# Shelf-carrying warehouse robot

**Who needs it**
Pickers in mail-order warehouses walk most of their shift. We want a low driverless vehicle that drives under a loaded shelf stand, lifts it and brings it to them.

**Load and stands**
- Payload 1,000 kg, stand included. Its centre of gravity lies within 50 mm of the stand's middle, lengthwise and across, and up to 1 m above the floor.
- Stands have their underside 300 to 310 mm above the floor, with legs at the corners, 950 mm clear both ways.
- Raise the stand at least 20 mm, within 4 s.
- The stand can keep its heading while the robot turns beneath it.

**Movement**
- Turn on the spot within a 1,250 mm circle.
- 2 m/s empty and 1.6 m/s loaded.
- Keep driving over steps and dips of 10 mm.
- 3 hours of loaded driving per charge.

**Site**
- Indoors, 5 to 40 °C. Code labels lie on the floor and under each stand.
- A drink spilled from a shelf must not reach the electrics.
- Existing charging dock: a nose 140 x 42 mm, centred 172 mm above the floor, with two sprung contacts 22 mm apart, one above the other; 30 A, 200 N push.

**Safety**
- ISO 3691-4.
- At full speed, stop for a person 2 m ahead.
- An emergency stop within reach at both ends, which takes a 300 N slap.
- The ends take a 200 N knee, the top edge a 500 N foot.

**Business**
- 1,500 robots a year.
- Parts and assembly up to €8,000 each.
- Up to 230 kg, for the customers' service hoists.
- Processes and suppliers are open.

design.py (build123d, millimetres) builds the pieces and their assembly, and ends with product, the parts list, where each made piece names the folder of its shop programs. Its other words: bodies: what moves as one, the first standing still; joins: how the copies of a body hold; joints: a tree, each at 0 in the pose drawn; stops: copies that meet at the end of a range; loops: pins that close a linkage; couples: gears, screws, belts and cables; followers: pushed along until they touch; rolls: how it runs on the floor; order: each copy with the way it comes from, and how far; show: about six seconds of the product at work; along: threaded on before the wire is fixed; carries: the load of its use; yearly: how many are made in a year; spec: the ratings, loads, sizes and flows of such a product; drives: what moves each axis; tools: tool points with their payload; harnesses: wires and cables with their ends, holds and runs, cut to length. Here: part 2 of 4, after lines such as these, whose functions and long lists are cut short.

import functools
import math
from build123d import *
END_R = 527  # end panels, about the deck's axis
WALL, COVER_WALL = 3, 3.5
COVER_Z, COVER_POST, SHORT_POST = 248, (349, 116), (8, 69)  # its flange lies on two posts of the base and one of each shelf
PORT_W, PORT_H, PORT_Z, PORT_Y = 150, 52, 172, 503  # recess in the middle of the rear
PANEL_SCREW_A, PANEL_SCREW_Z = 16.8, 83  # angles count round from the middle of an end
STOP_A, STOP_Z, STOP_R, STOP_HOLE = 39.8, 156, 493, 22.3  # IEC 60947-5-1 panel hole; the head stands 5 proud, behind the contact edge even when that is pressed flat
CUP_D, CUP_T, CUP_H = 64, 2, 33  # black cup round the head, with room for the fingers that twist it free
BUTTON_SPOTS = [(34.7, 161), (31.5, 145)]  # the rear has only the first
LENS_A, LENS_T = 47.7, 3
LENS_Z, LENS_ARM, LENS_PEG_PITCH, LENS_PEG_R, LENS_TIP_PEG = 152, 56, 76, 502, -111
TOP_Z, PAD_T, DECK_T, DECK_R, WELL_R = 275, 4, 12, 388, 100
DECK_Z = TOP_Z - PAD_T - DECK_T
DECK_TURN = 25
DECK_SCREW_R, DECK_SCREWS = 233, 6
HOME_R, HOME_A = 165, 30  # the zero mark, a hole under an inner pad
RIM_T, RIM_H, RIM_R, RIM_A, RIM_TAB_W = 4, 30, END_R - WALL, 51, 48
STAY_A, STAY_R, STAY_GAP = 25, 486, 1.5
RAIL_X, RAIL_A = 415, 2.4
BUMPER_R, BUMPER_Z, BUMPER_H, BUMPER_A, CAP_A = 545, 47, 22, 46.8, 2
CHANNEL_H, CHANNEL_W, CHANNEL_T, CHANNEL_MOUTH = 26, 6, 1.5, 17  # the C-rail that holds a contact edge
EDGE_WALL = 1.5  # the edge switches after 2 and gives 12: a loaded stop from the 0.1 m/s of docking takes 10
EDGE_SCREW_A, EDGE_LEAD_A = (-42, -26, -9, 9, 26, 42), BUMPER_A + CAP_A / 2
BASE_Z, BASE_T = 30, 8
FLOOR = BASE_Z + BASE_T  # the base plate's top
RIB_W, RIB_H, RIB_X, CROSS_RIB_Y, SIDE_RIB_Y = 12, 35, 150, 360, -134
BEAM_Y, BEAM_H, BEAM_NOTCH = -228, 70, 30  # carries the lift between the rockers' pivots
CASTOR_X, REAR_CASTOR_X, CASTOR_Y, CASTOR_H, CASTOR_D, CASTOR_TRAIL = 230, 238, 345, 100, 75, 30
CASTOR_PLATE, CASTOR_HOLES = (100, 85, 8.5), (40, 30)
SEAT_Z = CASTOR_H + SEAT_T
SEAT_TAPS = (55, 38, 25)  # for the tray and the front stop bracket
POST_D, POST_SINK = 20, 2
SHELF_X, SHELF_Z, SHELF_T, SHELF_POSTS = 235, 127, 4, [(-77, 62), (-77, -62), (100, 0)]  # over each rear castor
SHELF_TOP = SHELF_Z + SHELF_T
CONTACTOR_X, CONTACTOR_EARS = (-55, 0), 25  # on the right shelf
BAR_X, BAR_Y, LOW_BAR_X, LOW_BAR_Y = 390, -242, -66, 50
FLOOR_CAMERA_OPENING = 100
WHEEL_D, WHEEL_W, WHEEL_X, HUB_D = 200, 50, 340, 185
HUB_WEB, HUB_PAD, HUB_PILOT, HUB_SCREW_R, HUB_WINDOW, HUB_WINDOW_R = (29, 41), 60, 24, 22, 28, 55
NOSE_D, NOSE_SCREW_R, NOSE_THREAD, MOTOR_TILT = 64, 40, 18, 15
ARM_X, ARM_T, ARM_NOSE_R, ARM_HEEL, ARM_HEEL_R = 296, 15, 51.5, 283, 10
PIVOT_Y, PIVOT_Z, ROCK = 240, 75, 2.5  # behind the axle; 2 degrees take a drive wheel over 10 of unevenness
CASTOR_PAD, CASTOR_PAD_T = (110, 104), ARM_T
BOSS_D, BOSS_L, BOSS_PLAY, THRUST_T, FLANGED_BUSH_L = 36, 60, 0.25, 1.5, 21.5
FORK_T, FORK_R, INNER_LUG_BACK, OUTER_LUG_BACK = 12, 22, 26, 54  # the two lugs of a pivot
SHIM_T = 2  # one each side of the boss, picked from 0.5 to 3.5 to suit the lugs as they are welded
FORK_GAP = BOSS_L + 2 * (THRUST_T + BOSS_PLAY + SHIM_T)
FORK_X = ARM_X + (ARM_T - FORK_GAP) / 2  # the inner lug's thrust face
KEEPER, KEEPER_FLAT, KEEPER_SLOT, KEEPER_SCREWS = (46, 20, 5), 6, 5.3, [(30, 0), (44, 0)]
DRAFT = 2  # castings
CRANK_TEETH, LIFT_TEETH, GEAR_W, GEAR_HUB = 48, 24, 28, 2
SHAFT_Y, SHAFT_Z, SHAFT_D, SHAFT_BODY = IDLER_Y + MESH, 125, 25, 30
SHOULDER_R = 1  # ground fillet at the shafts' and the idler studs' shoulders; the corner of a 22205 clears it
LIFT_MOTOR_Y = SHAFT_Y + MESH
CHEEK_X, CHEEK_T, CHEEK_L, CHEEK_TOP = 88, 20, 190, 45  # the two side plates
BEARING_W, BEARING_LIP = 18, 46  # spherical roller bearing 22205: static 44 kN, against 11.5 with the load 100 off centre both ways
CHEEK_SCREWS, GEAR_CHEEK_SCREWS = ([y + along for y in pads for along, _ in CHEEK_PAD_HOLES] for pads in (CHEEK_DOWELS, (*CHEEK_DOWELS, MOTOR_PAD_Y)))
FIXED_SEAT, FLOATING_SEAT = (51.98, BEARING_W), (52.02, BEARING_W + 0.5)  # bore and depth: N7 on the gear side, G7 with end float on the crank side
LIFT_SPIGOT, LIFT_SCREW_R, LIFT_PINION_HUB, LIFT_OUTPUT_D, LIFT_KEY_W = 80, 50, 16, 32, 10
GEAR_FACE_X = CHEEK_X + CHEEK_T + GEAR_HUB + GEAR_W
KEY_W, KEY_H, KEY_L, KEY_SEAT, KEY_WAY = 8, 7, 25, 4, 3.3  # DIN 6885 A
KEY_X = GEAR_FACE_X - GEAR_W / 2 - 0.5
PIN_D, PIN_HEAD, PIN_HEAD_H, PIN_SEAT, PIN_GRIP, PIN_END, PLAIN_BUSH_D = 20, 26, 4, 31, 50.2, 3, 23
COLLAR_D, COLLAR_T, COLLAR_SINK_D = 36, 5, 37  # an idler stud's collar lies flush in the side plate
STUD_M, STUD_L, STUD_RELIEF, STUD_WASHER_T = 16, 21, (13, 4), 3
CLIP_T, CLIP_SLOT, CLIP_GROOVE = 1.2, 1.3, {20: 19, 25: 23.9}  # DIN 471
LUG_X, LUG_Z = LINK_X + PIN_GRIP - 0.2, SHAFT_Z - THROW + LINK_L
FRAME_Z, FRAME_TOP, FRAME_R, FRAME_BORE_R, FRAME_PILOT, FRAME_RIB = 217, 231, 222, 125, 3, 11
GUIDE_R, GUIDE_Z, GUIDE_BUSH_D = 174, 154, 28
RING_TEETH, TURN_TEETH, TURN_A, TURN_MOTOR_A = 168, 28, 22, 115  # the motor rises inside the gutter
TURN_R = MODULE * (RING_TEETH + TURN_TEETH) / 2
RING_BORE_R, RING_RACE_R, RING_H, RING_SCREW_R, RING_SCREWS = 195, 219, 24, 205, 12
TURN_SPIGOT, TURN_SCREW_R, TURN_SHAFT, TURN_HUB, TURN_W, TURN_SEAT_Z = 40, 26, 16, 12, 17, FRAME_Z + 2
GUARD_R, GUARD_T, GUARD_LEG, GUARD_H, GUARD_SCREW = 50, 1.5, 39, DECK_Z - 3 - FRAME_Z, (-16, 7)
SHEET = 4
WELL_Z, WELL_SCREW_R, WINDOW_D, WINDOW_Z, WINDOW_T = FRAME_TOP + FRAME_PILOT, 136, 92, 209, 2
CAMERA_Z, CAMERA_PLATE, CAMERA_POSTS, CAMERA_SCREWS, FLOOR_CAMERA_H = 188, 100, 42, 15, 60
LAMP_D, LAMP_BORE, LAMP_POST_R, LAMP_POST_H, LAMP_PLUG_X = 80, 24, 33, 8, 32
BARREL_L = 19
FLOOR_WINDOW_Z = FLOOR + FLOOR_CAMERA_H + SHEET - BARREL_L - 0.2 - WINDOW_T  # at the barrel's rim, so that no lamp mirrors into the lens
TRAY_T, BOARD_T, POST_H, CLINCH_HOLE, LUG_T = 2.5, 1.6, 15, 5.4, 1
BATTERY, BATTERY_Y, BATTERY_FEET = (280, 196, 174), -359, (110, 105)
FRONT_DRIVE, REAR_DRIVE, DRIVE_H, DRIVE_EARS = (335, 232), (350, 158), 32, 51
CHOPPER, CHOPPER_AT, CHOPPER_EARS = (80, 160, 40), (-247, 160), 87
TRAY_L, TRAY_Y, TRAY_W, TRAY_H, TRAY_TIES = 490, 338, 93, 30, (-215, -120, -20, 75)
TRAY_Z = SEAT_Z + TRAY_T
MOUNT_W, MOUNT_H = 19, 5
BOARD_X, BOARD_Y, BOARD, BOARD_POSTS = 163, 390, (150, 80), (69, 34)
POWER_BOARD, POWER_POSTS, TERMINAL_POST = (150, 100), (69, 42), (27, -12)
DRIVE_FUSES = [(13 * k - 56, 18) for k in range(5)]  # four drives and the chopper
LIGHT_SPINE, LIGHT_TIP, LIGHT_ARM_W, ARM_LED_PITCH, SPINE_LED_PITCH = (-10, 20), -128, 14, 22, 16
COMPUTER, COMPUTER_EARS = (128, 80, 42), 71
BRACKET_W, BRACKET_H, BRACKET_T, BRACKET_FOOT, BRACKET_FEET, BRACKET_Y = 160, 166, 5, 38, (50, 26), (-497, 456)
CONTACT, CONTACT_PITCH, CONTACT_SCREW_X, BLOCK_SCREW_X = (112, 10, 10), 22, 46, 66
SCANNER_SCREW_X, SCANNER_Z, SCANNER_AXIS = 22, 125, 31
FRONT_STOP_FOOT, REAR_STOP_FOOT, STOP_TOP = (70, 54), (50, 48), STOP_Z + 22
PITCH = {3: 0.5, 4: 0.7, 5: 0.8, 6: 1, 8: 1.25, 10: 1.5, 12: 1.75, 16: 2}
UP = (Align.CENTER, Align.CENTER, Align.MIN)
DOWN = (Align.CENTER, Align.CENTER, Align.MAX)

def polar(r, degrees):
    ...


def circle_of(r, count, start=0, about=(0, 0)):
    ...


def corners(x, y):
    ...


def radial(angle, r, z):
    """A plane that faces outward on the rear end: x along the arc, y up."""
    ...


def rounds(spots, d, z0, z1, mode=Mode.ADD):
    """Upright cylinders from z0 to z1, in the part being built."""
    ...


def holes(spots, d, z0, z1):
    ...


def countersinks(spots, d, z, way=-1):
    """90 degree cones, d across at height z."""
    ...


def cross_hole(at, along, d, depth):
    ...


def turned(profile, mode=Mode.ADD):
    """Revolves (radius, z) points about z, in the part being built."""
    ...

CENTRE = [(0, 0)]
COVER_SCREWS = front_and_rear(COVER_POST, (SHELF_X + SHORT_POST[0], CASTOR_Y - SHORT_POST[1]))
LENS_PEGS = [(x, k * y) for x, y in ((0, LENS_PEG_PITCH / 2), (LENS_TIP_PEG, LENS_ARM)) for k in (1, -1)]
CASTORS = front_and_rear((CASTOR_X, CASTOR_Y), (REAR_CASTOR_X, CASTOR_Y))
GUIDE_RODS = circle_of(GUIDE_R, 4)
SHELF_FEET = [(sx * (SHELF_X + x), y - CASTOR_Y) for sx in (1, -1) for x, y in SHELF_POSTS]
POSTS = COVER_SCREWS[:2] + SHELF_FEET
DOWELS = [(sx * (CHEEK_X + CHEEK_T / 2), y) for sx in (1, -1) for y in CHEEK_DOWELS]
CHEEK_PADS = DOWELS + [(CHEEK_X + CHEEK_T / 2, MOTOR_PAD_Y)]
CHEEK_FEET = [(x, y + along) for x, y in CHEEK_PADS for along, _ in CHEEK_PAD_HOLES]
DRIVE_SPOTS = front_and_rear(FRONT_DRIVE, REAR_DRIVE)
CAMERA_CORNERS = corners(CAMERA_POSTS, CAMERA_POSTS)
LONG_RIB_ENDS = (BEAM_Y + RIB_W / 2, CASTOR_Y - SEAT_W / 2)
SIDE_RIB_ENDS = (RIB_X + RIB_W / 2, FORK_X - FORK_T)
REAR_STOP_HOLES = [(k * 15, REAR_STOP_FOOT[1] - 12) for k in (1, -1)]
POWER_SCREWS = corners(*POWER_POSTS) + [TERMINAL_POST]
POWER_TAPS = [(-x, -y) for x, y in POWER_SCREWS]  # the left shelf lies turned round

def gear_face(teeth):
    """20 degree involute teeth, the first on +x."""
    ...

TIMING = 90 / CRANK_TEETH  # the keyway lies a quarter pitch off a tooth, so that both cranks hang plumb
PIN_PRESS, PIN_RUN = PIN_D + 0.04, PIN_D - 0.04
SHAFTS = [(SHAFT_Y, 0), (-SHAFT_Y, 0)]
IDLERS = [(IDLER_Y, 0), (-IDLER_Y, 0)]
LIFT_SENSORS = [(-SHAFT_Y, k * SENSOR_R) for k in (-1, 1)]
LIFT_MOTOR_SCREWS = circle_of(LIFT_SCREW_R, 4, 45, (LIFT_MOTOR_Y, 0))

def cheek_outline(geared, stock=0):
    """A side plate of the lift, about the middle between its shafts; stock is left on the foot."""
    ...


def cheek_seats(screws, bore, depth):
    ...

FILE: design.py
def make_gear_cheek():
    outline = cheek_outline(True)
    with BuildPart() as cheek:
        extrude(outline, CHEEK_T, dir=(0, 0, 1))
        cheek_seats(GEAR_CHEEK_SCREWS, *FIXED_SEAT)
        holes(IDLERS, PIN_D, 0, CHEEK_T)
        holes(IDLERS, COLLAR_SINK_D, CHEEK_T - COLLAR_T, CHEEK_T)
        countersinks(IDLERS, PIN_D + 1, CHEEK_T - COLLAR_T)
        holes([(LIFT_MOTOR_Y, 0)], LIFT_SPIGOT, 0, CHEEK_T)
        holes(LIFT_MOTOR_SCREWS, 9, 0, CHEEK_T)
        holes(LIFT_MOTOR_SCREWS, 15, CHEEK_T - 9, CHEEK_T)
    return cheek.part


def make_crank_cheek():
    outline = cheek_outline(False)
    with BuildPart() as cheek:
        extrude(outline, CHEEK_T, dir=(0, 0, 1))
        cheek_seats(CHEEK_SCREWS, *FLOATING_SEAT)
        holes(LIFT_SENSORS, 8, 0, CHEEK_T)
    return cheek.part


TURN_AT = polar(TURN_R, TURN_A)
RING_HOLES = circle_of(RING_SCREW_R, RING_SCREWS, 15)
TURN_SCREWS = circle_of(TURN_SCREW_R, 4, TURN_MOTOR_A + 45, TURN_AT)
WELL_SCREWS = circle_of(WELL_SCREW_R, 4, 45)
LUGS = corners(LUG_X - 15, SHAFT_Y)
TURN_SEAT_D, LUG_STEP_Z = 68, FRAME_Z - 12


def frame_casting():
    """A ribbed ring with four lugs, four guide bosses and the arm of the turn drive."""
    with BuildPart() as casting:
        with BuildSketch(Plane.XY.offset(FRAME_Z)) as outline:
            Circle(FRAME_R)
            with Locations(*corners(LUG_X - 25, SHAFT_Y - 5)):
                RectangleRounded(70, 66, 14)
            with Locations(Location(polar(TURN_R - 45, TURN_A), TURN_A)):
                SlotCenterToCenter(90, 2 * GUARD_R + 4)
            fillet(outline.vertices().filter_by(lambda v: abs(math.hypot(v.X, v.Y) - FRAME_R) < 0.01 and abs(v.Y) > 1), 10)
        extrude(amount=WELL_Z - FRAME_Z)
        draft(casting.faces().filter_by(Plane.XY, reverse=True), Plane.XY.offset(FRAME_Z), -DRAFT)
        turned([(0, FRAME_Z), (FRAME_BORE_R + 1, FRAME_Z), (FRAME_BORE_R, FRAME_Z + 25), (0, FRAME_Z + 25)], Mode.SUBTRACT)
        turned([(RING_SCREW_R - 13, FRAME_Z), (RING_SCREW_R - 9, FRAME_Z - FRAME_RIB), (RING_SCREW_R + 9, FRAME_Z - FRAME_RIB), (RING_SCREW_R + 13, FRAME_Z)])
        with Locations(*[(x, y, GUIDE_Z) for x, y in GUIDE_RODS]):
            Cone(22, 24, FRAME_Z - GUIDE_Z, align=UP)
        with BuildSketch(Plane.XY.offset(FRAME_Z - FRAME_RIB)):  # gussets between rib and lugs
            with Locations(*corners(LUG_X - 40, SHAFT_Y + 4)):
                RectangleRounded(30, 28, 5)
        extrude(amount=FRAME_RIB, taper=-5 * DRAFT)
        with BuildSketch(Plane.XY.offset(LUG_Z - 20)):
            with Locations(*LUGS):
                RectangleRounded(33, 40, 5)
        extrude(amount=FRAME_Z - LUG_Z + 20, taper=-DRAFT)
    return casting.part


GUARD_PLACE = Pos(*TURN_AT, FRAME_Z) * Rot(0, 0, TURN_A)
GUARD_SEATS = [Location(Plane((GUARD_SCREW[0], k * GUARD_R, GUARD_SCREW[1]), z_dir=(0, k, 0))) for k in (1, -1)]


def guard_band(width):
    """A U round the turn pinion, open toward the gear ring."""
    with BuildSketch() as band:
        for r, mode in ((GUARD_R + width, Mode.ADD), (GUARD_R, Mode.SUBTRACT)):
            with Locations((-GUARD_R, 0)):
                SlotCenterToCenter(2 * GUARD_R, 2 * r, mode=mode)
        split(bisect_by=Plane.YZ.offset(-GUARD_LEG))
    return band.sketch


def make_pinion_guard():
    """Keeps fingers out of the mesh while the deck is raised."""
    band = guard_band(GUARD_T)
    with BuildPart() as guard:
        extrude(band, GUARD_H, dir=(0, 0, 1))
        with Locations(*GUARD_SEATS):
            Cylinder(2.25, GUARD_T, align=UP, mode=Mode.SUBTRACT)
    return guard.part


def make_lift_frame():
    casting, band = frame_casting(), guard_band(20)
    with BuildPart() as frame:
        add(casting)
        turned([(RING_BORE_R - 0.05, FRAME_TOP), (400, FRAME_TOP), (400, WELL_Z), (RING_BORE_R - 0.05, WELL_Z)], Mode.SUBTRACT)  # the slewing ring's seat and pilot
        with Locations(*[(x, y, LUG_STEP_Z) for x, y in corners(LUG_X + 10, SHAFT_Y)]):
            Box(20, 50, 50, align=DOWN, mode=Mode.SUBTRACT)
        for x, y in corners(LUG_X, SHAFT_Y):
            cross_hole((x, y, LUG_Z), (-x, 0, 0), PIN_D, 40)
        holes(GUIDE_RODS, GUIDE_BUSH_D, GUIDE_Z, WELL_Z)
        countersinks(GUIDE_RODS, GUIDE_BUSH_D + 2, GUIDE_Z, 1)
        holes([*RING_HOLES, polar(HOME_R, HOME_A)], 8, FRAME_Z - FRAME_RIB - 3, WELL_Z)
        holes(RING_HOLES, 6.8, FRAME_Z - FRAME_RIB - 6, WELL_Z)
        holes(WELL_SCREWS, 5, FRAME_Z, WELL_Z)
        holes([TURN_AT], TURN_SPIGOT, FRAME_Z, FRAME_TOP)
        holes([TURN_AT], TURN_SEAT_D, FRAME_Z, TURN_SEAT_Z)
        holes(TURN_SCREWS, 5.5, FRAME_Z, FRAME_TOP)
        extrude(GUARD_PLACE * band, GUARD_H, dir=(0, 0, 1), mode=Mode.SUBTRACT)  # the guard's seat, and the cutter's run-out
        with Locations(*[GUARD_PLACE * Pos(-GUARD_LEG, k * (GUARD_R + 10)) for k in (1, -1)]):
            Cylinder(10, GUARD_H, align=UP, mode=Mode.SUBTRACT)
        with Locations(*[GUARD_PLACE * seat for seat in GUARD_SEATS]):
            Cylinder(2, 10, align=DOWN, mode=Mode.SUBTRACT)
            Cylinder(1.65, 13, align=DOWN, mode=Mode.SUBTRACT)
    return frame.part


# ---------------------------------------------------------------- camera well, brackets, charging port, boards


def make_camera_well():
    rim, seat = DECK_Z - 2, WINDOW_D / 2 + 0.5
    with BuildPart() as well:
        turned([(WELL_SCREW_R + 8, WELL_Z), (WELL_SCREW_R + 8, WELL_Z + WALL), (116, WELL_Z + WALL), (115, rim), (WELL_R - 2, rim), (WELL_R - 3, rim - 8), (seat, WINDOW_Z + WINDOW_T), (seat, WINDOW_Z),
                (seat - 4, WINDOW_Z), (seat - 4, WINDOW_Z - 2.5), (seat + 1.5, WINDOW_Z - 2.5), (seat + 3, WINDOW_Z + 0.5), (WELL_R, rim - 9.5), (WELL_R + 0.8, rim - WALL), (112, rim - WALL), (113, WELL_Z)])
        for a in range(45, 360, 90):  # bosses for the camera plate, cut off inside the cone's wall
            spot = polar(CAMERA_POSTS * math.sqrt(2), a)
            boss = Solid.make_cone(4.2, 4.5, 36, Plane((*spot, CAMERA_Z)))
            add(boss.split(Plane((*spot, WINDOW_Z + 10), z_dir=(*polar(-0.75, a), 1)), Keep.BOTTOM))
            add(Solid.make_cone(1.7, 1.45, 27, Plane((*spot, CAMERA_Z))), mode=Mode.SUBTRACT)
        holes(WELL_SCREWS, 8.6, WELL_Z, WELL_Z + WALL)
    return well.part


def make_camera_hood():
    """Shuts the floor camera's view off from the gears and their dust; its window is wiped from below."""
    r, seat, top, ledge = FLOOR_CAMERA_OPENING / 2, WINDOW_D / 2 + 0.5, FLOOR + FLOOR_CAMERA_H, FLOOR_WINDOW_Z
    with BuildPart() as hood:
        turned([(r - 2.2, FLOOR - 3), (r - 0.3, FLOOR - 3), (r - 0.2, FLOOR), (r + 2, FLOOR), (r + 1.95, FLOOR + 2), (r + 0.3, FLOOR + 2), (r - 0.8, top), (seat + 0.4, top), (seat, ledge),
                (seat - 4, ledge), (seat - 3.9, ledge - 2.5), (seat + 0.4, ledge - 2.5)])
    return hood.part


def make_window():
    with BuildPart() as window:
        Cylinder(WINDOW_D / 2, WINDOW_T, align=UP)
    return window.part


LAMP_POSTS = circle_of(LAMP_POST_R, 3, 60)


def make_camera_plate():
    with BuildPart() as plate:
        with BuildSketch():
            RectangleRounded(CAMERA_PLATE, CAMERA_PLATE, 6)
            Circle(8.1, mode=Mode.SUBTRACT)  # centres the lens barrel
            with Locations((LAMP_PLUG_X, 0)):
                RectangleRounded(16, 20, 3, mode=Mode.SUBTRACT)
        extrude(amount=SHEET)
        holes(CAMERA_CORNERS, 4.5, 0, SHEET)
        holes(corners(CAMERA_SCREWS, CAMERA_SCREWS), 3.4, 0, SHEET)
        holes(LAMP_POSTS, 3, 0, SHEET)
    return plate.part


def angle_section(foot, height, t):
    """Sheet bent once, in the YZ plane, with its heel at the origin."""
    with BuildSketch(Plane.YZ) as section:
        Polygon((0, 0), (foot, 0), (foot, t), (t, t), (t, height), (0, height), align=None)
        fillet(section.vertices().sort_by_distance((t, t, 0))[0], t)
        fillet(section.vertices().sort_by_distance((0, 0, 0))[0], 2 * t)
    return section.sketch


def make_end_bracket():
    """Carries the charging block at the rear and the scanner at the front."""
    section = angle_section(BRACKET_FOOT, BRACKET_H, BRACKET_T)
    with BuildPart() as bracket:
        extrude(section, BRACKET_W / 2, both=True)
        with BuildSketch(Plane.XZ):
            with Locations((0, PORT_Z - FLOOR)):
                RectangleRounded(108, 44, 4)
                with GridLocations(2 * BLOCK_SCREW_X, 0, 2, 1):
                    Circle(2)
            with Locations((SCANNER_SCREW_X, SCANNER_Z - FLOOR), (-SCANNER_SCREW_X, SCANNER_Z - FLOOR)):
                Circle(2.25)
        extrude(amount=-BRACKET_T, mode=Mode.SUBTRACT)
        holes([(k * BRACKET_FEET[0], BRACKET_FEET[1]) for k in (1, -1)], 6.6, 0, BRACKET_T)
    return bracket.part


FRONT_STOP_PLACE = Rot(0, 0, 180 + STOP_A) * Pos(0, CUP_T - STOP_R, SEAT_Z)
FRONT_STOP_HOLES = [tuple((FRONT_STOP_PLACE.inverse() * Pos(-CASTOR_X - SEAT_TAPS[0], CASTOR_Y + y)).position)[:2] for y in (0, SEAT_TAPS[1])]


def stop_bracket(z, foot, screws):
    section = angle_section(foot[1], STOP_TOP - z, SHEET)
    with BuildPart() as bracket:
        extrude(section, foot[0] / 2, both=True)
        cross_hole((0, 0, STOP_Z - z), (0, 1, 0), STOP_HOLE, SHEET)
        holes(screws, 4.5, 0, SHEET)
    return bracket.part


def make_front_stop_bracket():
    return stop_bracket(SEAT_Z, FRONT_STOP_FOOT, FRONT_STOP_HOLES)


def make_rear_stop_bracket():
    return stop_bracket(SHELF_TOP, REAR_STOP_FOOT, REAR_STOP_HOLES)


TRAY_SCREWS = [(k * (CASTOR_X - x), CASTOR_Y + y) for k in (1, -1) for x, y in (SEAT_TAPS[:2], (0, SEAT_TAPS[2]))]
TRAY_POSTS = [(k * BOARD_X + x, BOARD_Y + y) for k in (1, -1) for x, y in corners(*BOARD_POSTS)]
COMPUTER_SCREWS = [(x, BOARD_Y + y) for x, y in corners(COMPUTER_EARS, 25)]


def make_tray():
    section = angle_section(TRAY_W, TRAY_H, TRAY_T)
    with BuildPart() as tray:
        extrude(section, TRAY_L / 2, both=True)
        with BuildSketch(Plane.XZ):  # slots for cable ties
            with Locations(*[(x, TRAY_H - 8) for x in TRAY_TIES]):
                SlotOverall(16, 6)
        extrude(amount=-TRAY_T, mode=Mode.SUBTRACT)
        holes([(x, y - TRAY_Y) for x, y in TRAY_SCREWS], 4.5, 0, TRAY_T)
        holes([(x, y - TRAY_Y) for x, y in TRAY_POSTS + COMPUTER_SCREWS], CLINCH_HOLE, 0, TRAY_T)
    return tray.part


CONTACT_SCREWS = corners(CONTACT_SCREW_X, CONTACT_PITCH / 2)


def make_charging_block():
    with BuildPart() as block:
        with BuildSketch():
            RectangleRounded(PORT_W + 8, PORT_H + 8, 6)
        extrude(amount=WALL)
        with BuildSketch(Plane.XY.offset(WALL)):  # fins keep a flat object off both bars
            with GridLocations(0, CONTACT_PITCH, 1, 3):
                SlotOverall(CONTACT[0] + 4, 2.4)
        extrude(amount=CONTACT[2] + 1, taper=1)
        with BuildSketch():  # the cable lugs lie on the copper itself
            with Locations((10, CONTACT_PITCH / 2), (10, -CONTACT_PITCH / 2)):
                SlotOverall(34, 12)
        extrude(amount=WALL, mode=Mode.SUBTRACT)
        holes(CONTACT_SCREWS, 5.5, 0, WALL)
        holes([(k * BLOCK_SCREW_X, 0) for k in (1, -1)], 4.5, 0, WALL)
    return block.part


def make_charging_bar():
    with BuildPart() as bar:
        Box(*CONTACT, align=UP)
        holes([(k * CONTACT_SCREW_X, 0) for k in (1, 0, -1)], 5, 0, CONTACT[2])
    return bar.part


def bare_board(size, spots, d):
    with BuildPart() as board:
        with BuildSketch():
            RectangleRounded(*size, 2)
        extrude(amount=BOARD_T)
        holes(spots, d, 0, BOARD_T)
    return board.part


def make_power_board():
    bare = bare_board(POWER_BOARD, POWER_SCREWS, 4.3)
    with BuildPart() as board:
        add(bare)
        holes(DRIVE_FUSES, 2.4, 0, BOARD_T)  # the fuse holders' pegs
    return board.part


def make_motion_board():
    return bare_board(BOARD, corners(*BOARD_POSTS), 4.3)


def make_safety_board():
    return bare_board(BOARD, corners(*BOARD_POSTS), 4.3)


def make_light_board():
    """A C like its lens; turned half round, it serves the other hand."""
    with BuildPart() as board:
        with BuildSketch() as outline:
            for x, height, mode in ((LIGHT_SPINE[1], 2 * LENS_ARM + LIGHT_ARM_W, Mode.ADD), (LIGHT_SPINE[0], 2 * LENS_ARM - LIGHT_ARM_W, Mode.SUBTRACT)):
                with Locations((LIGHT_TIP, 0)):
                    Rectangle(x - LIGHT_TIP, height, align=(Align.MIN, Align.CENTER), mode=mode)
            fillet(outline.vertices(), 3)
        extrude(amount=BOARD_T)
        holes(LENS_PEGS, 3.2, 0, BOARD_T)
    return board.part


def make_lamp_ring():
    with BuildPart() as board:
        Cylinder(LAMP_D / 2, BOARD_T, align=UP)
        Hole(LAMP_BORE / 2)
        holes(LAMP_POSTS, 3.2, 0, BOARD_T)
    return board.part


# ---------------------------------------------------------------- bought units

SERVO_750 = dict(frame=80, shaft=19, stator=95, brake=40, encoder=30)
SERVO_400 = dict(frame=60, shaft=14, stator=78, brake=36, encoder=26)
WHEEL_INPUT = Location(Plane((85, 0, -51), x_dir=(0, 0, 1), z_dir=(1, 0, 0)))  # motor flanges, on their gearboxes
LIFT_INPUT = Location(Plane((0, 0, -125), x_dir=(0, 1, 0), z_dir=(0, 0, -1)))
TURN_INPUT = Location(Plane((35, 0, -71), x_dir=(0, -1, 0), z_dir=(1, 0, 0)))
WHEEL_FLANGE = WHEEL_X - WHEEL_W / 2 - ARM_X + HUB_WEB[0]


def servo_shell(frame, z0, z1):
    half, flat = frame / 2, 0.34 * frame
    outline = [(half, flat), (flat, half), (-flat, half), (-half, flat)]
    extrude(Face(Wire.make_polygon([(k * x, k * y, z0) for k in (1, -1) for x, y in outline])), z1 - z0)


def servo_stator(frame, shaft, stator, **_):
    """The flange is at z = 0, the tail toward +z."""
    with BuildPart() as case:
        with BuildSketch():
            RectangleRounded(frame, frame, 4)
        extrude(amount=8)
        servo_shell(frame, 8, stator)
        holes(CENTRE, shaft + 0.1, 0, stator)
        holes(CENTRE, frame / 2 + 1, 14, stator - 10)
    return case.part


def servo_rotor(frame, shaft, stator, brake, **_):
    with BuildPart() as rotor:
        rounds(CENTRE, shaft, -18, stator + brake + 10)
        rounds(CENTRE, frame / 2, 14.1, stator - 10.1)
        rounds(CENTRE, 0.7 * frame, stator + 8, stator + 12)  # brake disc
    return rotor.part


def servo_brake(frame, shaft, stator, brake, **_):
    with BuildPart() as case:
        servo_shell(frame - 1, stator, stator + brake)
        holes(CENTRE, shaft + 1, stator, stator + brake)
        holes(CENTRE, 0.7 * frame + 2, stator + 7.8, stator + 12.2)
    return case.part


BRAKE_SOCKET = ((SERVO_750["frame"] / 2 - 0.5, 0, SERVO_750["stator"] + 22), (1, 0, 0), (0, 1, 0), (4.3, 7.3, 6.5))


def wheel_brake():
    plain = servo_brake(**SERVO_750)
    with BuildPart() as case:
        add(plain)
        socket(*BRAKE_SOCKET)
    return case.part


def servo_encoder(frame, shaft, stator, brake, encoder):
    with BuildPart() as cap:
        servo_shell(frame, stator + brake, stator + brake + encoder)
        chamfer(cap.edges().group_by(Axis.Z)[-1], 2)
        holes(CENTRE, shaft + 1, stator + brake, stator + brake + 11)
        with Locations((frame / 2 + 7, 0, stator + brake + 12)):  # outlet of the leads
            Box(14, 24, 24)
    return cap.part


OUTLET_750, OUTLET_400 = (servo["stator"] + servo["brake"] + 12 for servo in (SERVO_750, SERVO_400))
SPEED_SOCKET = ((SERVO_750["frame"] / 2 + 14, 0, OUTLET_750), (1, 0, 0), (0, 1, 0), (7.3, 7.3, 6.5))  # the second encoder track, for the safety board


def wheel_encoder():
    plain = servo_encoder(**SERVO_750)
    with BuildPart() as cap:
        add(plain)
        socket(*SPEED_SOCKET)
    return cap.part


def gearbox_input(shaft, length):
    with BuildPart() as hub:
        rounds(CENTRE, shaft + 10, -length, -1)
        holes(CENTRE, shaft, -18, 0)
    return hub.part


def wheel_gearbox():
    with BuildPart() as case:
        turned([(0, -96), (43, -96), (47, -92), (47, 0), (NOSE_D / 2 - 0.02, 0), (NOSE_D / 2 - 0.02, 39), (NOSE_D / 2 - 1, 40), (0, 40)])
        with Locations(WHEEL_INPUT):
            Box(80, 80, 64, align=DOWN)
            Cylinder(14.55, 70, align=DOWN, mode=Mode.SUBTRACT)
        holes(CENTRE, 40.1, -80, 40)
        holes(CENTRE, 66, -30, -5)
        holes(circle_of(NOSE_SCREW_R, 12, 15), 6, -NOSE_THREAD, 0)
    return case.part


def wheel_output():
    with BuildPart() as output:
        rounds(CENTRE, 40, -79, 41)
        rounds(CENTRE, 65, -29.9, -5.1)  # planet carrier
        rounds(CENTRE, 58, 40.2, WHEEL_FLANGE)
        rounds(CENTRE, HUB_PILOT - 0.04, WHEEL_FLANGE, WHEEL_FLANGE + 5)
        holes(circle_of(HUB_SCREW_R, 8), 6, 40.2, WHEEL_FLANGE)
    return output.part


def lift_gearbox():
    with BuildPart() as case:
        turned([(0, -110), (55, -110), (57.5, -107), (57.5, 0), (LIFT_SPIGOT / 2 - 0.02, 0), (LIFT_SPIGOT / 2 - 0.02, 3.5), (LIFT_SPIGOT / 2 - 0.5, 4), (0, 4)])
        with Locations(LIFT_INPUT):
            Box(80, 80, 15, align=DOWN)
            Cylinder(14.55, 70, align=DOWN, mode=Mode.SUBTRACT)
        holes(CENTRE, 45.1, -30, 4)
        holes(CENTRE, 86, -60, -25)
        holes(circle_of(LIFT_SCREW_R, 4, 45), 8, -18, 0)
    return case.part


def keyed_output(carrier, back, collar, shoulder, shaft, end, key, proud, thread):
    """A planet carrier with its keyed shaft, which is tapped in the end."""
    with BuildPart() as output:
        rounds(CENTRE, carrier, back + 0.1, -25.1)
        rounds(CENTRE, collar, -26, shoulder)
        rounds(CENTRE, shaft, shoulder, end)
        with BuildSketch(Plane.YZ):
            with Locations((0, (shoulder + end) / 2)):
                SlotOverall(end - shoulder - 3.5, key, rotation=90)
        extrude(amount=shaft / 2 + proud)
        holes(CENTRE, thread, end - 20, end)
    return output.part


LIFT_SHOULDER, TURN_SHOULDER = CHEEK_T + GEAR_HUB - LIFT_PINION_HUB, 4


def lift_output():
    carrier = keyed_output(85, -60, 45, LIFT_SHOULDER, LIFT_OUTPUT_D, GEAR_FACE_X - CHEEK_X - 0.5, LIFT_KEY_W, 3, 12)
    with BuildPart() as output:
        add(carrier)
        holes(CENTRE, 29.2, -60, -40)  # the sun gear runs among the planets
    return output.part


def turn_gearbox():
    with BuildPart() as case:
        turned([(0, -103), (30, -103), (32, -101), (32, 0), (TURN_SPIGOT / 2 - 0.02, 0), (TURN_SPIGOT / 2 - 0.02, 2.5), (TURN_SPIGOT / 2 - 0.5, 3), (0, 3)])
        with Locations(TURN_INPUT):
            Box(60, 60, 30, align=DOWN)
            Cylinder(12.05, 30, align=DOWN, mode=Mode.SUBTRACT)
        holes(CENTRE, 20.1, -90, 3)
        holes(CENTRE, 46, -45, -25)
        holes(circle_of(TURN_SCREW_R, 4, 45), 5, -12, 0)
    return case.part


def turn_output():
    front = keyed_output(45, -45, 20, TURN_SHOULDER, TURN_SHAFT, TURN_SHOULDER + TURN_HUB + TURN_W - 0.5, 5, 2, 6)
    with BuildPart() as output:
        add(front)
        rounds(CENTRE, 20, -89, -44)
    return output.part


def slewing_inner_ring():
    r, mid = RING_RACE_R, RING_H / 2 + 2
    with BuildPart() as ring:
        turned([(RING_BORE_R + 0.5, 0), (r - 0.25, 0), (r - 0.25, mid - 5), (r + 4.95, mid), (r - 0.25, mid + 5), (r - 0.25, RING_H), (RING_BORE_R, RING_H), (RING_BORE_R, 0.5)])
        holes(RING_HOLES, 9, 0, RING_H)
        holes(RING_HOLES, 14, RING_H - 9, RING_H)
    return ring.part


def slewing_gear_ring():
    r, mid = RING_RACE_R, RING_H / 2 - 2
    with BuildPart() as ring:
        extrude(gear_face(RING_TEETH), RING_H, dir=(0, 0, 1))
        turned([(0, 0), (r + 0.25, 0), (r + 0.25, mid - 4.57), (r + 5, mid), (r + 0.25, mid + 4.57), (r + 0.25, RING_H), (0, RING_H)], Mode.SUBTRACT)
        holes(circle_of(DECK_SCREW_R, DECK_SCREWS), 8, 0, RING_H)
    return ring.part


def castor_plate():
    length, width, t = CASTOR_PLATE
    with BuildPart() as plate:
        with BuildSketch():
            RectangleRounded(length, width, 8)
        extrude(amount=-t)
        turned([(0, -t), (35, -t), (35, -12), (10, -12), (10, -17), (16, -17), (16, -20), (0, -20)])  # race and king pin
        holes(corners(*CASTOR_HOLES), 9, -t, 0)
    return plate.part


CASTOR_AXLE = Location(Plane((0, -CASTOR_TRAIL, CASTOR_D / 2 - CASTOR_H), z_dir=(1, 0, 0)))


def castor_fork():
    axle = CASTOR_D / 2 - CASTOR_H
    with BuildPart() as fork:
        rounds(CENTRE, 72, -22.5, -12.05)
        with BuildSketch(Plane.YZ):
            Polygon((-34, -22), (-CASTOR_TRAIL - 15, axle), (-CASTOR_TRAIL + 11, axle - 10), (28, -22), align=None)
            with Locations((-CASTOR_TRAIL, axle)):
                Circle(16)
        extrude(amount=7.5, both=True)
        holes(CENTRE, 20.1, -17, -12)
        holes(CENTRE, 32.2, -20.2, -16.95)
        with Locations(CASTOR_AXLE):
            Cylinder(7.55, 20, mode=Mode.SUBTRACT)
    return fork.part


def castor_wheels():
    r = CASTOR_D / 2
    half = [(7.5, 7.7), (r - 2, 7.7), (r, 10), (r, 31), (r - 2, 33), (r - 9, 33), (r - 11, 30), (0, 30)]
    with BuildPart() as twins:
        turned([(x, -z) for x, z in half[::-1]] + half)
    return twins.part


def sleeve(bore, outside, length, lead=0):
    with BuildPart() as ring:
        Cylinder(outside / 2, length, align=UP)
        if lead:
            chamfer(ring.edges().filter_by(GeomType.CIRCLE), lead)
        if bore:
            Hole(bore / 2)
    return ring.part


def flanged_bush():
    """The flange's underside is z = 0."""
    r, bore, end = PLAIN_BUSH_D / 2, PIN_D / 2 + 0.02, THRUST_T - FLANGED_BUSH_L
    with BuildPart() as bush:
        turned([(bore, end), (r - 0.3, end), (r, end + 0.6), (r, 0), (15, 0), (15, THRUST_T), (bore + 0.8, THRUST_T), (bore, THRUST_T - 0.8)])
    return bush.part


def bearing_outer_ring():
    half = [(16.85, 0.6), (22, 0.6), (22, 0), (25.5, 0), (26, 0.5)]
    with BuildPart() as ring:
        turned(half + [(r, BEARING_W - z) for r, z in half[::-1]])
    return ring.part


def bearing_inner_ring():
    half = [(SHAFT_D / 2, SHOULDER_R), (SHAFT_D / 2 + SHOULDER_R, 0), (16.8, 0)]
    with BuildPart() as ring:
        turned(half + [(r, BEARING_W - z) for r, z in half[::-1]])
    return ring.part


def circlip(d, lug, back, gap):
    """DIN 471, sprung into its groove; the gap is at -y."""
    inner, across = CLIP_GROOVE[d] / 2, gap / 2 + 2
    with BuildPart() as ring:
        with BuildSketch() as flat:
            with Locations((0, 0.2 * back)):
                Circle(inner + 0.8 * back)
            with Locations((-across, -0.6 * inner), (across, -0.6 * inner)):
                Rectangle(4, inner + lug, align=(Align.CENTER, Align.MAX))
            Circle(inner + lug, mode=Mode.INTERSECT)
            Circle(inner, mode=Mode.SUBTRACT)
            Rectangle(gap, inner + 2 * lug, align=(Align.CENTER, Align.MAX), mode=Mode.SUBTRACT)
            fillet(flat.vertices(), 0.15 * back)
            down = math.sqrt((inner + lug - 2) ** 2 - across**2)
            with Locations((-across, -down), (across, -down)):
                Circle(1, mode=Mode.SUBTRACT)  # for the pliers
        extrude(amount=CLIP_T)
    return ring.part


def parallel_key():
    with BuildPart() as key:
        with BuildSketch():
            SlotOverall(KEY_L, KEY_W)
        extrude(amount=KEY_H)
    return key.part


def screw(standard, d, length):
    """The face that bears on the work is z = 0 (a countersunk head's top); the shank points down."""
    r = d / 2
    if standard == "ISO4762":
        head = {4: 7, 5: 8.5, 6: 10, 8: 13, 12: 18}[d] / 2
        top = [(r, 0), (head, 0), (head, 0.9 * d), (head - 0.1 * d, d)]
    elif standard == "ISO7380":
        head = {4: 7.6, 5: 9.5, 6: 10.5, 8: 14}[d] / 2
        top = [(r, 0), (head, 0), (head, 0.08 * d), (0.9 * head, 0.24 * d), (0.72 * head, 0.42 * d), (0.48 * head, 0.55 * d)]
    elif standard == "ISO10642":
        top = [(r, -0.62 * d), (1.12 * d, 0)]
    else:  # pan heads
        top = [(r, 0), (0.95 * d, 0), (0.95 * d, 0.4 * d), (0.6 * d, 0.8 * d)]
    with BuildPart() as bolt:
        turned([(0, -length), (0.8 * r, -length), (r, 0.1 * d - length), *top, (0, top[-1][1])])
        with BuildSketch(Plane.XY.offset(top[-1][1])):
            if standard in ("ISO7045", "TAPPING"):
                Rectangle(d, 0.2 * d)
                Rectangle(0.2 * d, d)
            else:
                RegularPolygon((0.4 if standard == "ISO4762" else 0.31) * d, 6, major_radius=False)
        extrude(amount=-0.4 * d, mode=Mode.SUBTRACT)
    return bolt.part


def crank_pin():
    """Shoulder screw ISO 7379; z = 0 is the step that seats on the crank."""
    with BuildPart() as pin:
        turned([(0, -22), (7, -22), (8, -21), (8, 0), (PIN_RUN / 2, 0), (PIN_RUN / 2, 20), (15, 20), (15, 33), (14, 34), (0, 34)])
        with BuildSketch(Plane.XY.offset(34)):
            RegularPolygon(5, 6, major_radius=False)
        extrude(amount=-8, mode=Mode.SUBTRACT)
    return pin.part


def standoff(d, length, flats):
    undercut = 1.5 * PITCH[d]
    with BuildPart() as post:
        Cylinder(0.59 * flats, length, align=UP)
        chamfer(post.edges().filter_by(GeomType.CIRCLE), 0.08 * flats)
        with BuildSketch():
            RegularPolygon(flats / 2, 6, major_radius=False, rotation=30)
        extrude(amount=length, mode=Mode.INTERSECT)
        holes(CENTRE, d, length - 2 * d, length)
        rounds(CENTRE, d - 1.3 * PITCH[d], -undercut, 0)
        rounds(CENTRE, d, -2 * d, -undercut)
        chamfer(post.edges().group_by(Axis.Z)[0], 0.6 * PITCH[d])
    return post.part

def proximity_sensor():
    """M8 x 1, with an M8 connector at its tail; the sensing face is z = 0."""
    with BuildPart() as sensor:
        turned([(0, 0), (3.6, 0), (4, -0.4), (4, -40), (3.4, -41), (3.4, -46), (0, -46)])
    return sensor.part


def nut(d, flats, height):
    with BuildPart() as hexagon:
        with BuildSketch():
            RegularPolygon(flats / 2, 6, major_radius=False)
            Circle(d / 2, mode=Mode.SUBTRACT)
        extrude(amount=height)
    return hexagon.part


def clinch_nut():
    with BuildPart() as ring:
        turned([(2, -0.9), (CLINCH_HOLE / 2, -0.9), (CLINCH_HOLE / 2, 0), (3.95, 0), (3.95, 2), (2, 2)])
    return ring.part


def socket(at, out, row, size):
    """The mouth of a keyed socket in a bought unit's case."""
    with Locations(Plane(at, x_dir=row, z_dir=out)):
        Box(*size, align=DOWN, mode=Mode.SUBTRACT)
        if size == XT60:
            with GridLocations(7.2, 0, 2, 1):
                Cylinder(1.75, size[2], align=DOWN)
        if size == SB50:  # the wall between its poles
            Box(1.5, size[1] + 1, size[2], align=DOWN)


SB50, XT60, MR60, USB = (36, 16.5, 15.5), (16, 8.6, 8.5), (19.4, 8.4, 8.5), (12.5, 5.1, 12.5)
PH = {n: (2.2 + 2 * n, 4.8, 5) for n in (2, 4)}  # JST PH
FIT = {n: (1.3 + 3 * n, 7.3, 6.5) for n in (2, 3, 4, 5)}  # Micro-Fit, two rows
BATTERY_SOCKETS = {"out": ((-BATTERY[0] / 2, -68, 155), (-1, 0, 0), (0, 1, 0), SB50), "data": ((-BATTERY[0] / 2, -78, 102), (-1, 0, 0), (0, 1, 0), FIT[2]),
                   "charge": ((BATTERY[0] / 2, -80, 134), (1, 0, 0), (0, 0, 1), XT60)}
DRIVE_SOCKETS = {name: ((0, y, DRIVE_H), (0, 0, 1), (1, 0, 0), size) for name, y, size in (("supply", -33, XT60), ("bus", -11, FIT[5]), ("motor", 11, MR60), ("feedback", 33, FIT[4]))}
COMPUTER_SOCKETS = {name: ((x, y, COMPUTER[2]), (0, 0, 1), (1, 0, 0), size) for name, x, y, size in (("up", -38, -15, USB), ("down", -8, -15, USB), ("bus", 42, -15, FIT[3]))}


def battery():
    with BuildPart() as pack:
        Box(*BATTERY, align=UP)
        fillet(pack.edges().filter_by(Axis.Z) + pack.edges().group_by(Axis.Z)[-1], 5)
        with GridLocations(2 * BATTERY_FEET[0], 0, 2, 1):
            Box(40, 2 * BATTERY_FEET[1] + 14, 4, align=UP)
        holes(corners(*BATTERY_FEET), 6.6, 0, 4)
        with Locations((90, 0, BATTERY[2]), (-90, 0, BATTERY[2])):  # sunk handles
            Box(50, 110, 24, align=DOWN, mode=Mode.SUBTRACT)
            Box(12, 110, 6, align=DOWN)
        for mouth in BATTERY_SOCKETS.values():
            socket(*mouth)
    return pack.part


def servo_drive():
    with BuildPart() as drive:
        Box(66, 2 * DRIVE_EARS + 10, 4, align=UP)
        Box(66, 88, DRIVE_H, align=UP)
        with Locations((0, 0, 4)):  # cooling ribs
            with GridLocations(62, 8, 2, 10):
                Box(8, 4, DRIVE_H, align=UP, mode=Mode.SUBTRACT)
        holes([(0, k * DRIVE_EARS) for k in (1, -1)], 4.5, 0, 4)
        for mouth in DRIVE_SOCKETS.values():
            socket(*mouth)
    return drive.part


CHOPPER_SOCKET = ((0, 40, CHOPPER[2]), (0, 0, 1), (0, 1, 0), XT60)


def brake_chopper():
    """Its resistor gives its heat to the base plate."""
    with BuildPart() as case:
        Box(CHOPPER[0], 2 * CHOPPER_EARS + 10, 4, align=UP)
        Box(*CHOPPER, align=UP)
        with Locations((0, 0, 4)):  # cooling ribs
            with GridLocations(CHOPPER[0] - 4, 8, 2, 19):
                Box(8, 4, CHOPPER[2], align=UP, mode=Mode.SUBTRACT)
        holes([(0, k * CHOPPER_EARS) for k in (1, -1)], 4.5, 0, 4)
        socket(*CHOPPER_SOCKET)
    return case.part


CONTACTOR_H, CONTACTOR_STUD = 58, 10
CONTACTOR_SOCKET = ((*polar(22, 45), 14), (*polar(1, 45), 0), (0, 0, 1), FIT[2])  # coil and mirror contact


def contactor():
    with BuildPart() as relay:
        with BuildSketch():
            SlotOverall(2 * CONTACTOR_EARS + 12, 14, rotation=90)
        extrude(amount=4)
        rounds(CENTRE, 39.5, 0, CONTACTOR_H - 2)
        rounds([(0, k * CONTACTOR_STUD) for k in (1, -1)], 11, 0, CONTACTOR_H)
        rounds([(0, k * CONTACTOR_STUD) for k in (1, -1)], 5, 0, CONTACTOR_H + 10)
        holes([(0, k * CONTACTOR_EARS) for k in (1, -1)], 4.5, 0, 4)
        with Locations(Plane(CONTACTOR_SOCKET[0], x_dir=CONTACTOR_SOCKET[2], z_dir=CONTACTOR_SOCKET[1])):
            Box(10, 10, 8, align=DOWN)
        socket(*CONTACTOR_SOCKET)
    return relay.part


AERIALS = [(k * 48, 28) for k in (1, -1)]


def computer():
    with BuildPart() as box:
        Box(2 * COMPUTER_EARS + 12, COMPUTER[1], 3, align=UP)
        Box(*COMPUTER, align=UP)
        with Locations((0, 20, COMPUTER[2])):
            with GridLocations(7, 0, 11, 1):
                Box(4, 40, 6, align=DOWN, mode=Mode.SUBTRACT)
        holes(corners(COMPUTER_EARS, 25), 4.5, 0, 3)
        for mouth in COMPUTER_SOCKETS.values():
            socket(*mouth)
    return box.part


def aerial():
    with BuildPart() as stub:
        turned([(0, 0), (5, 0), (5, 20), (4, 24), (3.5, 78), (2, 80), (0, 80)])
    return stub.part


def camera():
    """The front of its case is z = 0, and it looks along +z."""
    with BuildPart() as case:
        with BuildSketch():
            RectangleRounded(40, 40, 3)
        extrude(amount=-28)
        turned([(0, 0), (8, 0), (8, BARREL_L), (6.5, BARREL_L), (5, BARREL_L - 2), (0, BARREL_L - 2)])
        holes(corners(CAMERA_SCREWS, CAMERA_SCREWS), 3, -8, 0)
    return case.part


def scanner():
    """Its back is y = 0, its screws at z = 0; the optical head stands on top."""
    with BuildPart() as case:
        with BuildSketch(Plane.XY.offset(-25)):
            with Locations((0, 30)):
                RectangleRounded(62, 60, 4)
        extrude(amount=48)
        with Locations((0, SCANNER_AXIS, 23)):
            Cone(28, 24, 46, align=UP)
        fillet(case.edges().group_by(Axis.Z)[-1], 4)
        for k in (1, -1):
            cross_hole((k * SCANNER_SCREW_X, 0, 0), (0, 1, 0), 4, 10)
    return case.part


def d_section(back, front, height, mode=Mode.ADD):
    """A D between two radii, in the sketch being built."""
    face = Face(Wire.make_polygon([(back, -height / 2), (front, -height / 2), (front, height / 2), (back, height / 2)]))
    add(face.fillet_2d(0.45 * height, face.vertices().group_by(Axis.X)[-1]), mode=mode)


def contact_edge():
    """A hollow rubber switch profile with a moulded cap at each end; its foot snaps into the rail, astride the screws' heads."""
    lips = RIM_R + CHANNEL_W
    with BuildPart() as strip:
        with BuildSketch(Plane.XZ.rotated((0, 0, -90 - BUMPER_A - CAP_A / 2))):
            d_section(lips, BUMPER_R, BUMPER_H)
            d_section(lips + EDGE_WALL, BUMPER_R - EDGE_WALL, BUMPER_H - 2 * EDGE_WALL, Mode.SUBTRACT)
            foot = [(lips, CHANNEL_MOUTH / 2), (lips - CHANNEL_T, CHANNEL_MOUTH / 2), (lips - CHANNEL_T, CHANNEL_MOUTH / 2 + 0.8), (RIM_R + CHANNEL_T, CHANNEL_MOUTH / 2 - 1),
                    (RIM_R + CHANNEL_T, 4.5), (lips - CHANNEL_T, 4.5)]
            Polygon(*foot, *[(x, -y) for x, y in foot[::-1]], align=None)
        revolve(axis=Axis.Z, revolution_arc=2 * BUMPER_A + CAP_A)
        for start in (-BUMPER_A - CAP_A, BUMPER_A + 0.1):
            with BuildSketch(Plane.XZ.rotated((0, 0, start - 90))):
                d_section(RIM_R, BUMPER_R + 1, CHANNEL_H)
            revolve(axis=Axis.Z, revolution_arc=CAP_A - 0.1)
        with Locations(radial(EDGE_LEAD_A, RIM_R + 1, 0)):  # M8 connector
            Cylinder(4, RIM_T + 3, align=DOWN)
    return strip.part


NUT_PANEL, STOP_WIRE_Z = 2, -39  # the buttons' nuts are drawn for a panel of 2


def stop_body():
    with BuildPart() as body:
        rounds(CENTRE, 29.5, 0, 11)
        fillet(body.edges().group_by(Axis.Z)[-1], 1.2)
        rounds(CENTRE, 22, -13, 0)
        holes(CENTRE, 18.34, 5, 11)
    return body.part


def stop_head():
    with BuildPart() as head:
        rounds(CENTRE, 40, 20, 39)
        fillet(head.edges().group_by(Axis.Z)[-1], 9.5)
        fillet(head.edges().group_by(Axis.Z)[0], 1.5)
        rounds(CENTRE, 18.04, 10.2, 20)
        with BuildSketch(Plane.XY.offset(39)):  # arrows that show the way to turn
            for a in (0, 120, 240):
                SlotArc(CenterArc((0, 0), 7.6, a, 60), 1.4)
                with Locations(Location(polar(7.6, a), a + 30)):
                    RegularPolygon(2.8, 3)
        extrude(amount=-0.7, mode=Mode.SUBTRACT)
    return head.part


def stop_nut():
    with BuildPart() as ring:
        rounds(CENTRE, 29, -NUT_PANEL - 6, -NUT_PANEL)
        holes(circle_of(14.5, 12), 2.9, -NUT_PANEL - 6, -NUT_PANEL)
        holes(CENTRE, 22, -NUT_PANEL - 6, -NUT_PANEL)
    return ring.part


def stop_contacts():
    with BuildPart() as block:
        with Locations((0, 0, -13)):
            Box(29.5, 29.5, 6, align=DOWN)
        fillet(block.edges().filter_by(Axis.Z), 2)
        with Locations((5, 0, -19), (-5, 0, -19)):
            Box(9.7, 38, 28, align=DOWN)
        with Locations(*[(x, y, STOP_WIRE_Z) for x, y in corners(5, 19)]):  # the wires go in at the blocks' ends
            Box(4.5, 12, 4.5, mode=Mode.SUBTRACT)
        holes(corners(5, 14), 6.5, -47, -44)
        rounds(corners(5, 14), 5.5, -46, -43.6)
        with Locations(*[(x, y, -46) for x, y in corners(5, 14)]):
            Box(5.5, 1, 1.6, mode=Mode.SUBTRACT)
    return block.part


def button_socket(pins):
    return (0, 0, -34), (0, 0, -1), (1, 0, 0), PH[pins]


def push_button_body(pins):
    with BuildPart() as body:
        turned([(0, -34), (8.5, -34), (8.5, -16), (9.5, -16), (9.5, 0), (11, 0), (11, 1.2), (10.2, 2), (7.35, 2), (7.35, -3.1), (0, -3.1)])
        socket(*button_socket(pins))
    return body.part


def push_button_cap():
    with BuildPart() as cap:
        rounds(CENTRE, 14.5, -0.5, 2.3)
        fillet(cap.edges().sort_by(Axis.Z)[-1], 0.25)
    return cap.part


def push_button_nut():
    with BuildPart() as hexagon:
        with BuildSketch(Plane.XY.offset(-NUT_PANEL)):
            RegularPolygon(11, 6, major_radius=False)
            Circle(9.54, mode=Mode.SUBTRACT)
        extrude(amount=-3)
    return hexagon.part


def tie_mount():
    """The bundle lies along x; the tie passes under the bridge."""
    with BuildPart() as pad:
        Box(MOUNT_W, MOUNT_W, 2, align=UP)
        Box(9, 6, MOUNT_H, align=UP)
        with Locations((0, 0, 2)):
            Box(5, 6, 1.8, align=UP, mode=Mode.SUBTRACT)
    return pad.part


# ---------------------------------------------------------------- where the copies lie

HERE, OVER = Location(), Rot(180, 0, 0)
SIDES = (1, -1)  # right, left
ENDS = [HERE, Rot(0, 0, 180)]  # rear, front


def spots(points, z, turn=HERE):
    return [Pos(x, y, z) * turn for x, y in points]


def on(frames, *inside):
    return [frame * place for frame in frames for place in inside]


def outward(side, x, y, z):
    """z points out to that side, y up."""
    return Location(Plane((side * x, y, z), x_dir=(0, side, 0), z_dir=(side, 0, 0)))


def both_sides(x, thickness, y, z):
    """A plate on the right and the same on the left, from x outward; its own x points forward."""
    return [outward(1, face, y, z) for face in (x, -x - thickness)]


def facing(angle, r, z):
    return Location(radial(angle, r, z))


def lift_corners(x, z):
    """Right front, right rear, left front, left rear."""
    return [outward(side, x, y, z) for side in SIDES for y in (SHAFT_Y, -SHAFT_Y)]


SEATS = [Pos(x, y, CASTOR_H) * Rot(0, 0, 180 * (x < 0)) for x, y in CASTORS]  # two on the chassis, then the pads of the left and the right rocker
SHELVES = [Pos(side * SHELF_X, -CASTOR_Y, SHELF_Z) * Rot(0, 0, 180 * (side < 0)) for side in SIDES]
AXLES = [outward(side, ARM_X, 0, WHEEL_D / 2) for side in SIDES]
BOSSES = both_sides(ARM_X + (ARM_T - BOSS_L) / 2, BOSS_L, -PIVOT_Y, PIVOT_Z)
PIVOTS = [outward(side, FORK_X + FORK_GAP + FORK_T, -PIVOT_Y, PIVOT_Z) * Rot(0, 0, 180 * (side > 0)) for side in SIDES]  # x points aft
WHEEL_BOXES = [AXLES[0] * Rot(0, 0, 180 - MOTOR_TILT), AXLES[1] * Rot(0, 0, MOTOR_TILT)]
HUBS = on(AXLES, Pos(0, 0, WHEEL_FLANGE - HUB_WEB[0]))
GEAR_SIDE, CRANK_SIDE = (outward(side, CHEEK_X, 0, SHAFT_Z) for side in SIDES)
LIFT_BOX = GEAR_SIDE * Pos(LIFT_MOTOR_Y, 0)
LIFT_PHASE = Rot(0, 0, 90 / LIFT_TEETH)
TURN_BOX = Pos(*TURN_AT, TURN_SEAT_Z) * Rot(0, 0, TURN_MOTOR_A)
TURN_SHAFT_AT = Pos(*TURN_AT, TURN_SEAT_Z) * Rot(0, 0, TURN_A + 180 + ((TURN_A - DECK_TURN) * RING_TEETH + 180) / TURN_TEETH)
DECK = Rot(0, 0, DECK_TURN)
CAMERAS = [Pos(0, 0, CAMERA_Z - SHEET) * Rot(0, 0, 180), Pos(0, 0, FLOOR + FLOOR_CAMERA_H + SHEET) * Rot(0, 180, 0)]  # up, down
DRIVES = spots(DRIVE_SPOTS, FLOOR)  # turn, lift, left wheel, right wheel
DRIVES[0] *= Rot(0, 0, 180)
BLOCK = facing(0, -BRACKET_Y[0], PORT_Z)
STOPS = on(ENDS, facing(STOP_A, STOP_R, STOP_Z))
POWER_BUTTON, _, *FRONT_BUTTONS = on(ENDS, *[facing(a, END_R, z) for a, z in BUTTON_SPOTS])
PANEL_SEATS = on(ENDS, *[facing(k * PANEL_SCREW_A, END_R, PANEL_SCREW_Z) for k in SIDES])
COVER_SEATS, WELL_SEATS = spots(COVER_SCREWS, COVER_Z + WALL), spots(WELL_SCREWS, WELL_Z + WALL)
BUTTON_NUT = Pos(0, 0, NUT_PANEL - WALL - 0.1) * Rot(0, 0, 30)
LIGHTS = on(ENDS, *[facing(side * LENS_A, LENS_PEG_R - BOARD_T, LENS_Z) * Rot(0, 0, 180 * (side < 0)) for side in SIDES])
CONTACTORS = on(SHELVES[:1], *[Pos(x, 0, SHELF_T) for x in CONTACTOR_X])
BOARD_FEET = on(SHELVES[1:], *spots(POWER_TAPS, SHELF_T)) + spots(TRAY_POSTS, TRAY_Z)
MOTORS = {"Wheel": on(WHEEL_BOXES, WHEEL_INPUT), "Lift": [LIFT_BOX * LIFT_INPUT], "Turn": [TURN_BOX * TURN_INPUT]}
MOTOR_PARTS = ("stator", "rotor", "brake", "encoder", "sun gear")
TIE_MOUNTS = [  # what each is stuck to, its place, the way of its bundle, the way it faces
    ("Shelf-1", (282, -318, SHELF_TOP), (1, 0, 0), (0, 0, 1)),
    ("Castor seat-2", (-278, 310, SEAT_Z), (1, 0, 0), (0, 0, 1)),
    ("Castor seat-1", (283, 364, SEAT_Z), (1, 0, 0), (0, 0, 1)),
    ("Tray-1", (-58, TRAY_Y, SEAT_Z + 18), (0, 0, 1), (0, -1, 0)),
    ("Lift frame-1", (92, 104, FRAME_Z), (1, 0, 0), (0, 0, -1)),
    ("Battery-1", (105, BATTERY_Y - BATTERY[1] / 2, PORT_Z), (1, 0, 0), (0, -1, 0)),
    ("Castor seat-2", (-238, 310, SEAT_Z), (2, 1, 0), (0, 0, 1)),
    ("Shelf-1", (268, -297, SHELF_TOP), (1, 0, 0), (0, 0, 1)),
]

PLACES = {
    "Base plate": [Pos(0, 0, BASE_Z)],
    "Cross beam": [Pos(0, BEAM_Y + RIB_W / 2, FLOOR) * Rot(90, 0, 0)],
    "Long rib": spots([(side * RIB_X, sum(LONG_RIB_ENDS) / 2) for side in SIDES], FLOOR, Rot(0, 0, 90)),
    "Cross rib": [Pos(0, CROSS_RIB_Y, FLOOR)],
    "Side rib": spots([(side * sum(SIDE_RIB_ENDS) / 2, SIDE_RIB_Y) for side in SIDES], FLOOR),
    "Inner lug": both_sides(FORK_X - FORK_T, FORK_T, -PIVOT_Y, PIVOT_Z),
    "Outer lug": both_sides(FORK_X + FORK_GAP, FORK_T, -PIVOT_Y, PIVOT_Z),
    "Guide socket": spots(GUIDE_RODS, FLOOR),
    "Cheek pad": spots(CHEEK_PADS, FLOOR, Rot(0, 0, 90)),
    "Castor seat": SEATS[:2],
    "End rim": ENDS,
    "Cover stay": on(ENDS, *[Rot(0, 0, k * STAY_A - 90) * Rot(90, 0, 0) * Pos(0, 0, -RIM_T / 2) for k in SIDES]),
    "Side rail": on(ENDS, Pos(RAIL_X, 0, BASE_Z)),
    "Lacing bar": spots([(side * BAR_X, 0) for side in SIDES], BASE_Z, Rot(0, 0, 90)),
    "Short lacing bar": [Pos(0, BAR_Y, BASE_Z)],
    "Low lacing bar": [Pos(LOW_BAR_X, LOW_BAR_Y, BASE_Z) * Rot(0, 0, 90)],
    "Castor plate": SEATS,
    "Castor fork": spots(CASTORS, CASTOR_H),
    "Castor wheels": spots(CASTORS, CASTOR_H, CASTOR_AXLE),
    "Castor screw": on(SEATS, *spots(corners(*CASTOR_HOLES), -CASTOR_PLATE[2], OVER)),
    "Contact edge": on(ENDS, Pos(0, 0, BUMPER_Z)),
    "Edge screw": on(ENDS, *[facing(a, RIM_R + CHANNEL_T, BUMPER_Z) for a in EDGE_SCREW_A]),
    "Bumper rail": on(ENDS, Pos(0, 0, BUMPER_Z)),
    "Guide rod": spots(GUIDE_RODS, FLOOR),
    "Cover post": spots(COVER_SCREWS[:2], FLOOR - POST_SINK),
    "Short post": spots(COVER_SCREWS[:1:-1], SHELF_TOP),
    "Shelf post": spots(SHELF_FEET, FLOOR - POST_SINK),
    "Shelf": SHELVES,
    "Shelf screw": spots(SHELF_FEET, SHELF_TOP) + spots(COVER_SCREWS[:1:-1], SHELF_Z, OVER),
    "Floor screw": spots(GUIDE_RODS + POSTS, BASE_Z, OVER),
    "Cheek screw": spots(CHEEK_FEET, BASE_Z, OVER),
    "Dowel": spots(DOWELS, BASE_Z),
    "Rocker arm": both_sides(ARM_X, ARM_T, 0, WHEEL_D / 2),
    "Rocker boss": BOSSES,
    "Rocker bush": on(BOSSES, OVER, Pos(0, 0, BOSS_L)),
    "Castor pad": [SEATS[3], SEATS[2] * Pos(0, 0, CASTOR_PAD_T) * OVER],
    "Rocker shim": on(PIVOTS, Pos(0, 0, -FORK_T - SHIM_T), Pos(0, 0, -FORK_T - FORK_GAP)),
    "Rocker pin": PIVOTS,
    "Pin keeper": PIVOTS,
    "Keeper screw": on(PIVOTS, *spots(KEEPER_SCREWS, KEEPER[2])),
    "Wheel gearbox": WHEEL_BOXES,
    "Wheel output": AXLES,
    **{f"{unit} {part}": flanges for unit, flanges in MOTORS.items() for part in MOTOR_PARTS},
    "Wheel gearbox screw": on(AXLES, *spots(circle_of(NOSE_SCREW_R, 6), ARM_T)),
    "Wheel hub": HUBS,
    "Tread": HUBS,
    "Hub screw": on(HUBS, *spots(circle_of(HUB_SCREW_R, 8), HUB_WEB[1])),
    "Gear cheek": [GEAR_SIDE],
    "Crank cheek": [CRANK_SIDE],
    "Lift shaft": [outward(1, 0, y, SHAFT_Z) * Rot(0, 0, 90) for y, _ in SHAFTS],
    "Bearing outer ring": lift_corners(CHEEK_X + CHEEK_T - BEARING_W, SHAFT_Z),
    "Bearing inner ring": lift_corners(CHEEK_X + CHEEK_T - BEARING_W, SHAFT_Z),
    "Key": spots([(side * KEY_X, y) for side in SIDES for y, _ in SHAFTS], SHAFT_Z + SHAFT_D / 2 - KEY_SEAT),
    "Crank gear": on([GEAR_SIDE], *spots(SHAFTS, CHEEK_T, Rot(0, 0, 90 + TIMING))),
    "Shim": on(lift_corners(CHEEK_X + CHEEK_T, SHAFT_Z)[2:], HERE),
    "Crank": on(lift_corners(GEAR_FACE_X - GEAR_W, SHAFT_Z)[2:], Rot(0, 0, 90)),
    "Shaft circlip": lift_corners(GEAR_FACE_X + 0.05, SHAFT_Z),
    "Idler": on([GEAR_SIDE], *spots(IDLERS, CHEEK_T, LIFT_PHASE)),
    "Long bush": on([GEAR_SIDE], *spots(IDLERS, CHEEK_T + 3)),
    "Guide bush": spots(GUIDE_RODS, GUIDE_Z + 1),
    "Idler stud": on([GEAR_SIDE], *spots(IDLERS, 0)),
    "Stud washer": on([GEAR_SIDE], *spots(IDLERS, 0, OVER)),
    "Stud nut": on([GEAR_SIDE], *spots(IDLERS, -STUD_WASHER_T, OVER)),
    "Pivot pin": on(lift_corners(LUG_X, LUG_Z), OVER),
    "Lift gearbox": [LIFT_BOX],
    "Lift output": [LIFT_BOX * LIFT_PHASE],
    "Lift gearbox screw": on([GEAR_SIDE], *spots(LIFT_MOTOR_SCREWS, CHEEK_T - 9)),
    "Lift pinion": [LIFT_BOX * LIFT_PHASE * Pos(0, 0, LIFT_SHOULDER)],
